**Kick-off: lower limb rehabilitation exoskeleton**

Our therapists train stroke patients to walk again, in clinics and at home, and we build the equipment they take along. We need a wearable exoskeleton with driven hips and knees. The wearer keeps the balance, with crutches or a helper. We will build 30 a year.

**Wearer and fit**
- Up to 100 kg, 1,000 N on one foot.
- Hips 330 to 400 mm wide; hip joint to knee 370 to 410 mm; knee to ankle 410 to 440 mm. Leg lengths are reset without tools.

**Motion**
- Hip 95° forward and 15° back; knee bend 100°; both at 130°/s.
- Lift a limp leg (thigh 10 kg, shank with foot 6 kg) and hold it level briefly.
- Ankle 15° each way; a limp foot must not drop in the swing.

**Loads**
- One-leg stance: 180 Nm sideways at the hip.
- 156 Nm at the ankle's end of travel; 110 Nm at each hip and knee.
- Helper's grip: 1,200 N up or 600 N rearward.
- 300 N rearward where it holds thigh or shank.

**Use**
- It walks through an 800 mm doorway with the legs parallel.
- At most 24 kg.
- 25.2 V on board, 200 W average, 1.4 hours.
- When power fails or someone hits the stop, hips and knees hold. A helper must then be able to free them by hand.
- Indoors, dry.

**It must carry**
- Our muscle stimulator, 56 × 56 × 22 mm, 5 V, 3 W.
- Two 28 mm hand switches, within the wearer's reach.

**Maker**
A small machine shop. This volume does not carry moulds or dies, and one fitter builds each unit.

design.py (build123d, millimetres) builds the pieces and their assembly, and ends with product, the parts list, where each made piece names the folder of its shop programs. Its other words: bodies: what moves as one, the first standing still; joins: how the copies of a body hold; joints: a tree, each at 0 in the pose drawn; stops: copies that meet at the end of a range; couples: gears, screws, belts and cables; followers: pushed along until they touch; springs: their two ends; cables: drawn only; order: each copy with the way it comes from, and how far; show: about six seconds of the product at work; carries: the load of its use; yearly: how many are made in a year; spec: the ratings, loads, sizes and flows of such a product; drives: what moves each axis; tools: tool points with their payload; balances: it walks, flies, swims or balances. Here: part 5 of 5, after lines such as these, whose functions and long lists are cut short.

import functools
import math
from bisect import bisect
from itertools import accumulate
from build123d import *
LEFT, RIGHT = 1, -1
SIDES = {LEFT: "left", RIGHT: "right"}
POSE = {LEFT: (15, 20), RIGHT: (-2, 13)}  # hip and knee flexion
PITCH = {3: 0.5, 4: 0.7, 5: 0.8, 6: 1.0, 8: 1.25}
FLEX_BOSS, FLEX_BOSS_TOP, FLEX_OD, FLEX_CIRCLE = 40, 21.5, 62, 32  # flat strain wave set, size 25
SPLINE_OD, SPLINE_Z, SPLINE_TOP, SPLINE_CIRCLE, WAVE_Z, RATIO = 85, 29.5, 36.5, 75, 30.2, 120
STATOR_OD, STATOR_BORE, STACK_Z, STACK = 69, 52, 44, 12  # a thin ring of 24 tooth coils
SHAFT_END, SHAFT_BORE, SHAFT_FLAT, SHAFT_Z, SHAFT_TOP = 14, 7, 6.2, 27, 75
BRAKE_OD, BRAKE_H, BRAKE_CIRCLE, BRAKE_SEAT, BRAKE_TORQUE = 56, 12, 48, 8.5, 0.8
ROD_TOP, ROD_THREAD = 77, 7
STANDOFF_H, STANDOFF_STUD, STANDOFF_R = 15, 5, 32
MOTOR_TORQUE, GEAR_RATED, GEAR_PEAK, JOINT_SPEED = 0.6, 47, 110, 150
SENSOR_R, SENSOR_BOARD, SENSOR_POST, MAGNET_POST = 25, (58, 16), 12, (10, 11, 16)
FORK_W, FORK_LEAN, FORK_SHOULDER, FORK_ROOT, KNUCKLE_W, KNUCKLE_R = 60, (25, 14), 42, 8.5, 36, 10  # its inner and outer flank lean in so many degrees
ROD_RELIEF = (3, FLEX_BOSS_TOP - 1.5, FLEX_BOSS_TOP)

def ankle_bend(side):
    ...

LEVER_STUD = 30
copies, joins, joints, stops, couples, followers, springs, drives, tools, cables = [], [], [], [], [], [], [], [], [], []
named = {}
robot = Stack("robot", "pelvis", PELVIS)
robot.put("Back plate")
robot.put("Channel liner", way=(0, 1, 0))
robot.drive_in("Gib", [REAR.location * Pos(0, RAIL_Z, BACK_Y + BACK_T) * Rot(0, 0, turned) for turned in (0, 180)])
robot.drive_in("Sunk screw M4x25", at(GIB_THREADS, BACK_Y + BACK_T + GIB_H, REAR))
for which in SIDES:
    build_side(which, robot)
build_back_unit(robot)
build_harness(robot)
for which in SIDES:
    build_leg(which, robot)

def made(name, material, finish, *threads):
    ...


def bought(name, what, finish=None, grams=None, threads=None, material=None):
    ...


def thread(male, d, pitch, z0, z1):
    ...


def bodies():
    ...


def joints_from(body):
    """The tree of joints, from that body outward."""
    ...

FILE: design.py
def stride(left, right, seconds):
    move = {}
    for side, (hip, knee, ankle) in ((LEFT, left), (RIGHT, right)):
        word = SIDES[side]
        move |= {f"{word} hip": hip - POSE[side][0], f"{word} knee": knee - POSE[side][1], f"{word} ankle": ankle - ankle_bend(side)}
    return {"move": move, "seconds": seconds}


ALLOY, HARD_ALLOY = "aluminium 6061-T6", "aluminium 7075-T6"
BLACK, WHITE, WEBBING, TEAL = "black anodised", "white paint", "#1b1c22 fabric", "#1f5f5c foam"
MOTOR = f"frameless brushless motor {STATOR_OD}x{STACK}, thin ring, bore {STATOR_BORE}, 20 poles, 24 V 190 W, {MOTOR_TORQUE} Nm, peak 1.5 Nm, with Hall sensors and a thermistor in the winding"
GEAR = f"strain wave reducer set, flat cup, size 25, {RATIO}:1, {GEAR_RATED} Nm, peak {GEAR_PEAK} Nm, input bore {SHAFT_END} with a flat"
CROSS = "crossed roller bearing RB7013UU, 70x100x13, sealed"
BRAKE = f"spring applied brake 24 V 4 W, {BRAKE_TORQUE} Nm, with hand release lever"  # 96 Nm at the joint, plus the gear's friction: alone it is short of the 102 that the longest leg held level needs, so a stronger one must go in
CONNECTOR = "keyed panel connector M16x1, socket and plug, 2 x 30 A and 3 signal pins"
HEEL_STRIKE, STANCE, PUSH_OFF, SWING, KNEE_LIFT = (26, 30, 4), (12, 21, 9), (-14, 16, 18), (22, 66, 12), (72, 88, 8)

product = {
    "name": "Lower limb rehabilitation exoskeleton",
    "yearly": 30,
    "pieces": dict([
        made("Back plate", ALLOY, BLACK),
        made("Channel liner", "acetal (POM)", "black plastic"),
        made("Gib", "acetal (POM)", "black plastic"),
        made("Handle bracket", ALLOY, BLACK),
        made("Width bar", ALLOY, BLACK),
        made("Left side plate", HARD_ALLOY, BLACK),
        made("Right side plate", HARD_ALLOY, BLACK),
        made("Hinge fork", HARD_ALLOY, BLACK),
        made("Battery pad", "foam", "black foam"),
        made("Left hip arm", HARD_ALLOY, BLACK),
        made("Right hip arm", HARD_ALLOY, BLACK),
        made("Head pad", "foam", "black foam"),
        made("Thigh link", HARD_ALLOY, BLACK),
        made("Left thigh slider", HARD_ALLOY, BLACK),
        made("Right thigh slider", HARD_ALLOY, BLACK),
        made("Left shank link", HARD_ALLOY, BLACK),
        made("Right shank link", HARD_ALLOY, BLACK),
        made("Ankle bar", HARD_ALLOY, BLACK),
        made("Clamp nut", "steel C45", "blackened steel"),
        made("Guide block", "steel C45", "blackened steel"),
        made("Thigh guide", "steel C45", "blackened steel"),
        made("Lever seat", "steel C45", "nickel"),
        made("Lever spring", "spring steel", "steel"),
        made("Gear housing", HARD_ALLOY, "aluminium"),
        made("Output hub", HARD_ALLOY, "aluminium", thread(False, 4, PITCH[4], FLEX_BOSS_TOP, FLEX_BOSS_TOP - ROD_THREAD - 2)),
        made("Output ring", HARD_ALLOY, "aluminium"),
        made("Motor housing", ALLOY, "aluminium"),
        made("Motor cover", ALLOY, "aluminium"),
        made("Rotor shaft", "alloy steel 42CrMo4", "steel"),
        made("Encoder rod", "brass C360", "brass", thread(True, 4, PITCH[4], ROD_RELIEF[1], FLEX_BOSS_TOP - ROD_THREAD)),
        made("Inner shim", "stainless steel 304", "stainless steel"),
        made("Outer shim", "stainless steel 304", "stainless steel"),
        made("Ankle bracket", HARD_ALLOY, BLACK),
        made("Ankle journal", "alloy steel 42CrMo4", "blackened steel"),
        made("Cheek plate", "acetal (POM)", "black plastic"),
        made("Ankle bush", "phosphor bronze", "bronze"),
        made("Magnet holder", "brass C360", "brass"),
        made("Plunger", "steel C45", "blackened steel"),
        made("Left front spring", "spring steel", "steel"),
        made("Left rear spring", "spring steel", "steel"),
        made("Right front spring", "spring steel", "steel"),
        made("Right rear spring", "spring steel", "steel"),
        made("Foot plate", ALLOY, BLACK),
        made("Sole", "rubber", "black rubber"),
        made("Insole", "foam", "#3a3b3e foam"),
        made("Strap anchor", "stainless steel 304", "stainless steel"),
        made("Instep strap", "fabric", WEBBING),
        made("Toe strap", "fabric", WEBBING),
        made("Heel strap", "fabric", WEBBING),
        made("Left hip shell", "PA12", WHITE),
        made("Right hip shell", "PA12", WHITE),
        made("Left thigh shell", "PA12", WHITE),
        made("Right thigh shell", "PA12", WHITE),
        made("Left shank shell", "PA12", WHITE),
        made("Right shank shell", "PA12", WHITE),
        made("Left heel shell", "PA12", WHITE),
        made("Right heel shell", "PA12", WHITE),
        made("Left pod", "PA12", WHITE),
        made("Right pod", "PA12", WHITE),
        made("Back box", "PA12", "black paint"),
        made("Back cover", "PA12", WHITE),
        made("Hip cap", "acrylic", "#1c1a1c plastic"),
        made("Knee cap", "acrylic", "#1c1a1c plastic"),
        made("Ankle cap", "acrylic", "#1c1a1c plastic"),
        made("Handle", ALLOY, BLACK),  # bent as T4, then aged to T6
        made("Cuff frame", ALLOY, "dark grey anodised"),
        made("Thigh cuff frame", ALLOY, "dark grey anodised"),
        made("Thigh pad", "foam", TEAL),
        made("Shank pad", "foam", TEAL),
        made("Calf pad", "foam", TEAL),
        made("Ankle pad", "foam", "black foam"),
        made("Thigh strap", "fabric", WEBBING),
        made("Shank strap", "fabric", WEBBING),
        made("Thigh hook tape", "fabric", WEBBING),
        made("Shank hook tape", "fabric", WEBBING),
        made("Foot hook tape", "fabric", WEBBING),
        made("Shoulder hook tape", "fabric", WEBBING),
        made("Belt", "fabric", WEBBING),
        made("Belt flap", "fabric", WEBBING),
        made("Belt tongue", "fabric", WEBBING),
        made("Belt tab", "fabric", WEBBING),
        made("Belt plate", "aluminium 5052-H32", BLACK),
        made("Back pad", "foam", "black foam"),
        made("Shoulder strap", "fabric", WEBBING),
        made("Shoulder pad", "fabric", "#222327 fabric"),
        made("Switch holder", "PA12", WHITE),
        made("Driver board", "FR4", "green plastic"),
        made("Power board", "FR4", "green plastic"),
        made("Main board", "FR4", "green plastic"),
        made("Foot board", "FR4", "green plastic"),
        made("Ankle sensor board", "FR4", "green plastic"),
        bought("Stator", MOTOR, "copper", 165),
        bought("Rotor", MOTOR, "steel", 70),
        bought("Circular spline", GEAR, "steel", 125),
        bought("Flexspline", GEAR, "steel", 30),
        bought("Wave generator", GEAR, "steel", 85),
        bought("Cross bearing inner ring", CROSS, "steel", 160),
        bought("Cross bearing outer ring", CROSS, "steel", 190),
        bought("Ball bearing inner ring", "BEARING 6802"),
        bought("Ball bearing outer ring", "BEARING 6802"),
        bought("Brake", BRAKE, "blackened steel", 150),
        bought("Brake disc", BRAKE, "steel", 15),
        bought("E clip", "DIN6799 12"),
        bought("O ring", "ORING 85x1.5"),
        bought("Code wheel", "reflective code wheel 25 mm, 500 lines, on an aluminium hub", "aluminium", 3),
        bought("Disc magnet", "disc magnet 6x2.5, diametric", "nickel", 0.5),
        bought("Standoff", "hexagon standoff M3x15, male and female", "brass", 3, [thread(True, 3, 0.5, 0, -STANDOFF_STUD), thread(False, 3, 0.5, STANDOFF_H, STANDOFF_H - 10)]),
        bought("Short standoff", "hexagon standoff M3x12, male and female", "brass", 2.5, [thread(True, 3, 0.5, 0, -STANDOFF_STUD), thread(False, 3, 0.5, SENSOR_POST, SENSOR_POST - 10)]),
        bought("Strain gauge", "strain gauge half bridge 1000 ohm, potted", "orange plastic", 0.2),
        bought("Force sensor", "force sensing resistor 18 mm", "black plastic", 0.3),
        bought("Needle bearing", "needle thrust bearing AXK 2542 with two races AS 2542", "steel", 21),
        bought("Hinge bush", "flanged plain bush 10x12x12, bronze", "bronze", 5),
        bought("Hinge pin", "shoulder screw ISO 7379 10x60", "blackened steel", 52, [thread(True, 8, 1.25, -FORK_W, -FORK_W - 13)]),
        bought("Lock nut", "ISO7040 M8"),
        bought("Clamp lever", "clamp lever M6x30, stainless", "stainless steel", 22, [thread(True, 6, 1, 0, -LEVER_STUD)]),
        bought("Index pin", "ball lock pin 6x60 with push button, hardened stainless, 35 kN in double shear", "stainless steel", 28),
        bought("Wave spring", "wave spring washer for a 24 bore, 65 N at 1.5 high, 3.5 free", "stainless steel", 0.4),
        bought("Conical washer M8", "conical spring washer DIN 6796, 8.4x18x2", "blackened steel", 3),  # drawn pressed flat
        bought("Large washer M5", "large washer ISO 7093, 5.3x15x1.2", "zinc steel", 1.5),
        bought("Washer M8", "ISO7089 M8"),
        bought("Belt spacer", "spacer sleeve 5.3x8x4, aluminium", "aluminium", 0.3),
        bought("Wafer screw M3x8", "wafer head screw M3x8, head 9x1, with a locking patch", "blackened steel", 0.9, [thread(True, 3, PITCH[3], 0, -8)]),
        bought("Rest button", "rest button with a spherical face, hardened 58 HRC, head 10x4, shank 6x8", "steel", 4),
        bought("Insert M3", "INSERT M3x6"),
        bought("Cable sleeve", "rubber strain relief sleeve for 6 mm cable", "white plastic", 3, material="rubber"),
        bought("Grommet", "rubber cable grommet for 6 mm cable", "white plastic", 1, material="rubber"),
        bought("Cable clamp", "two-piece screw clamp collar for 6 mm cable, nylon, 14x6", "black plastic", 1.2),
        bought("Cord ferrule", "crimp ferrule for two strands of 2 mm cord, aluminium", "black anodised", 0.3),
        bought("Lead bush", "rubber cable grommet for 4 mm cable", "black rubber", 0.2),
        bought("Battery", "lithium ion battery pack 25.2 V 5.7 Ah, 7 high-drain cells 21700, 25 A, peak 40 A, with protection board and thermistor", "blue plastic", 600),
        bought("Stimulator", "isolated muscle stimulator module 5 V 3 W, 4 channels", "grey plastic", 70),
        bought("Stop button", "emergency stop switch 16 mm, 30 V 3 A, two contacts, normally closed", "#c0281e plastic", 22, [thread(True, 16, 1, 0, -12)]),
        bought("Button nut", "panel nut M16x1", "black plastic", 1, [thread(False, 16, 1, 0, 4)]),
        bought("Leg socket", CONNECTOR, "white plastic", 12, [thread(True, 16, 1, 0, -10)]),
        bought("Leg plug", CONNECTOR, "white plastic", 14),
        bought("Main switch", "SWITCH rocker"),
        bought("Charging socket", "JACK 5.5x2.1"),
        bought("Socket nut", "panel nut M8x1", "nickel", 1, [thread(False, 8, 1, 0, 2)]),
        bought("Electrode socket", "push-pull panel socket, 8 pins, M12x1", "grey plastic", 6, [thread(True, 12, 1, 0, -10)]),
        bought("Electrode socket nut", "panel nut M12x1", "grey plastic", 1, [thread(False, 12, 1, 0, 3)]),
        bought("Hand switch", "hand push switch 24 V 0.1 A with lead", "white plastic", 35),
        bought("Strap ring", "webbing ring 55 mm with a flat middle bar, wire 4", "chrome", 25),
        bought("Dowel 3x6", "ISO2338 3x6"),
        bought("Dowel 3x10", "ISO2338 3x10"),
        bought("Dowel 3x16", "ISO2338 3x16"),
        bought("Dowel 5x16", "ISO2338 5x16"),
        bought("Dowel 6x20", "ISO2338 6x20"),
        bought("Stop pin 12x20", "hardened dowel pin ISO 8734, 12x20 m6", "steel", 17),
        bought("Button screw M3x6", "ISO7380 M3x6", "blackened steel"),
        bought("Button screw M3x10", "ISO7380 M3x10", "blackened steel"),
        bought("Button screw M4x10", "ISO7380 M4x10", "blackened steel"),
        bought("Button screw M4x12", "ISO7380 M4x12", "blackened steel"),
        bought("Button screw M5x12", "ISO7380 M5x12", "blackened steel"),
        bought("Cap screw M3x10", "ISO4762 M3x10", "blackened steel"),
        bought("Cap screw M3x14", "ISO4762 M3x14", "blackened steel"),
        bought("Cap screw M3x45", "ISO4762 M3x45", "blackened steel"),
        bought("Cap screw M4x10", "ISO4762 M4x10", "blackened steel"),
        bought("Cap screw M5x16", "ISO4762 M5x16", "blackened steel"),
        bought("Cap screw M5x35", "ISO4762 M5x35", "blackened steel"),
        bought("Cap screw M6x20", "ISO4762 M6x20", "blackened steel"),
        bought("Cap screw M8x30", "ISO4762 M8x30", "blackened steel"),
        bought("Sunk screw M3x8", "ISO10642 M3x8", "blackened steel"),
        bought("Sunk screw M3x10", "ISO10642 M3x10", "blackened steel"),
        bought("Sunk screw M3x16", "ISO10642 M3x16", "blackened steel"),
        bought("Sunk screw M4x16", "ISO10642 M4x16", "blackened steel"),
        bought("Sunk screw M4x25", "ISO10642 M4x25", "blackened steel"),
        bought("Sunk screw M6x20", "ISO10642 M6x20", "blackened steel"),
        bought("Sunk screw M8x16", "ISO10642 M8x16", "blackened steel"),
    ]),
    "bodies": bodies(),
    "joins": joins,
    "joints": joints_from("pelvis"),
    "stops": stops,
    "couples": couples,
    "followers": followers,
    "springs": springs,
    "drives": drives,
    "tools": tools,
    "balances": True,  # it walks, but the wearer keeps it upright, with crutches or a helper at the handle
    # Rails. Packs: two of 25.2 V, 25 A steady and 40 A peak each, plugged in inside their pods; each feeds the leg on its side, and the charging socket feeds both 1.5 A through a diode and a fuse.
    # Motor rails: one to each leg, 19 A steady and 40 A peak, through a 30 A fuse and two 30 A relays in series. Behind the first, a priming relay charges the drivers' capacitors through a resistor, then the second bridges that.
    # Hold lines: one to each leg, 0.4 A, tapped behind the first relay through a 1 A fuse and a relay of their own. They alone feed the brakes and the gate drivers, and no motor can feed them back.
    # The first relays' coils hang on one of the stop button's two contacts, all other coils on the other, each kind on a transistor that the main board holds on. So either contact cuts motor rails and hold lines, even with one relay welded.
    # At each start the main board closes the relays in turn and reads the rails, and so finds a welded contact; then each drive pushes against its brake, and so finds a release cord that is still parked.
    # Logic: both packs feed the main switch through diodes, and it feeds a 5 V converter for the main board. The stimulator has a 5 V converter of its own behind the stop button, which so cuts it too.
    # Each leg's cable has two cores of 2 mm2, on five pins to each pole, the hold line and that leg's CAN pair: socket on the back box, hip driver, knee driver. The cable on to the foot board takes only CAN and a feed with a 0.5 A fuse.
    # Each driver board feeds its motor (red lead, 9.5 A steady and 20 A peak, on three pins to each phase) and holds its brake off (yellow lead), so that the bridges open and all four joints lock when the hold lines drop. Its logic has a 0.5 A fuse.
    # It reads the motor's Hall sensors and thermistor (grey lead), the rotor's code wheel, the output's magnet and two strain gauges (blue leads); it cuts the current back when winding or board grow hot.
    # Each foot board reads four force sensors and the ankle sensor board (grey leads). The hand switches reach the main board through the power board.
    "cables": cables,
    "order": robot.steps,
    "show": [stride(STANCE, SWING, 0.7), stride(PUSH_OFF, HEEL_STRIKE, 0.6), stride(SWING, STANCE, 0.7), stride(HEEL_STRIKE, PUSH_OFF, 0.6),
             stride(STANCE, KNEE_LIFT, 1.0), stride(PUSH_OFF, HEEL_STRIKE, 0.8), stride(KNEE_LIFT, STANCE, 1.0), {"move": {name: 0 for name in stride(STANCE, STANCE, 0)["move"]}, "seconds": 0.9}],
    "carries": [{"on": [named[side, "insole"] for side in SIDES], "newtons": 1000}],
    "spec": {"grams": 24000, "volts": 25.2, "watts": 200, "run_hours": 1.4,
             "loads": [{"on": "Handle-1", "newtons": 1200, "way": [0, 0, 1]}, {"on": "Handle-1", "newtons": 600, "way": [0, 1, 0]},
                       *({"on": frame, "newtons": 300, "way": [0, 1, 0]} for frame in ("Cuff frame-1", "Thigh cuff frame-1")),
                       *({"joint": f"{word} ankle", "newton_metres": 156} for word in SIDES.values()), {"joint": "left hip abduction", "newton_metres": 180},
                       *({"joint": drive["joint"], "newton_metres": GEAR_PEAK} for drive in drives)]},
}
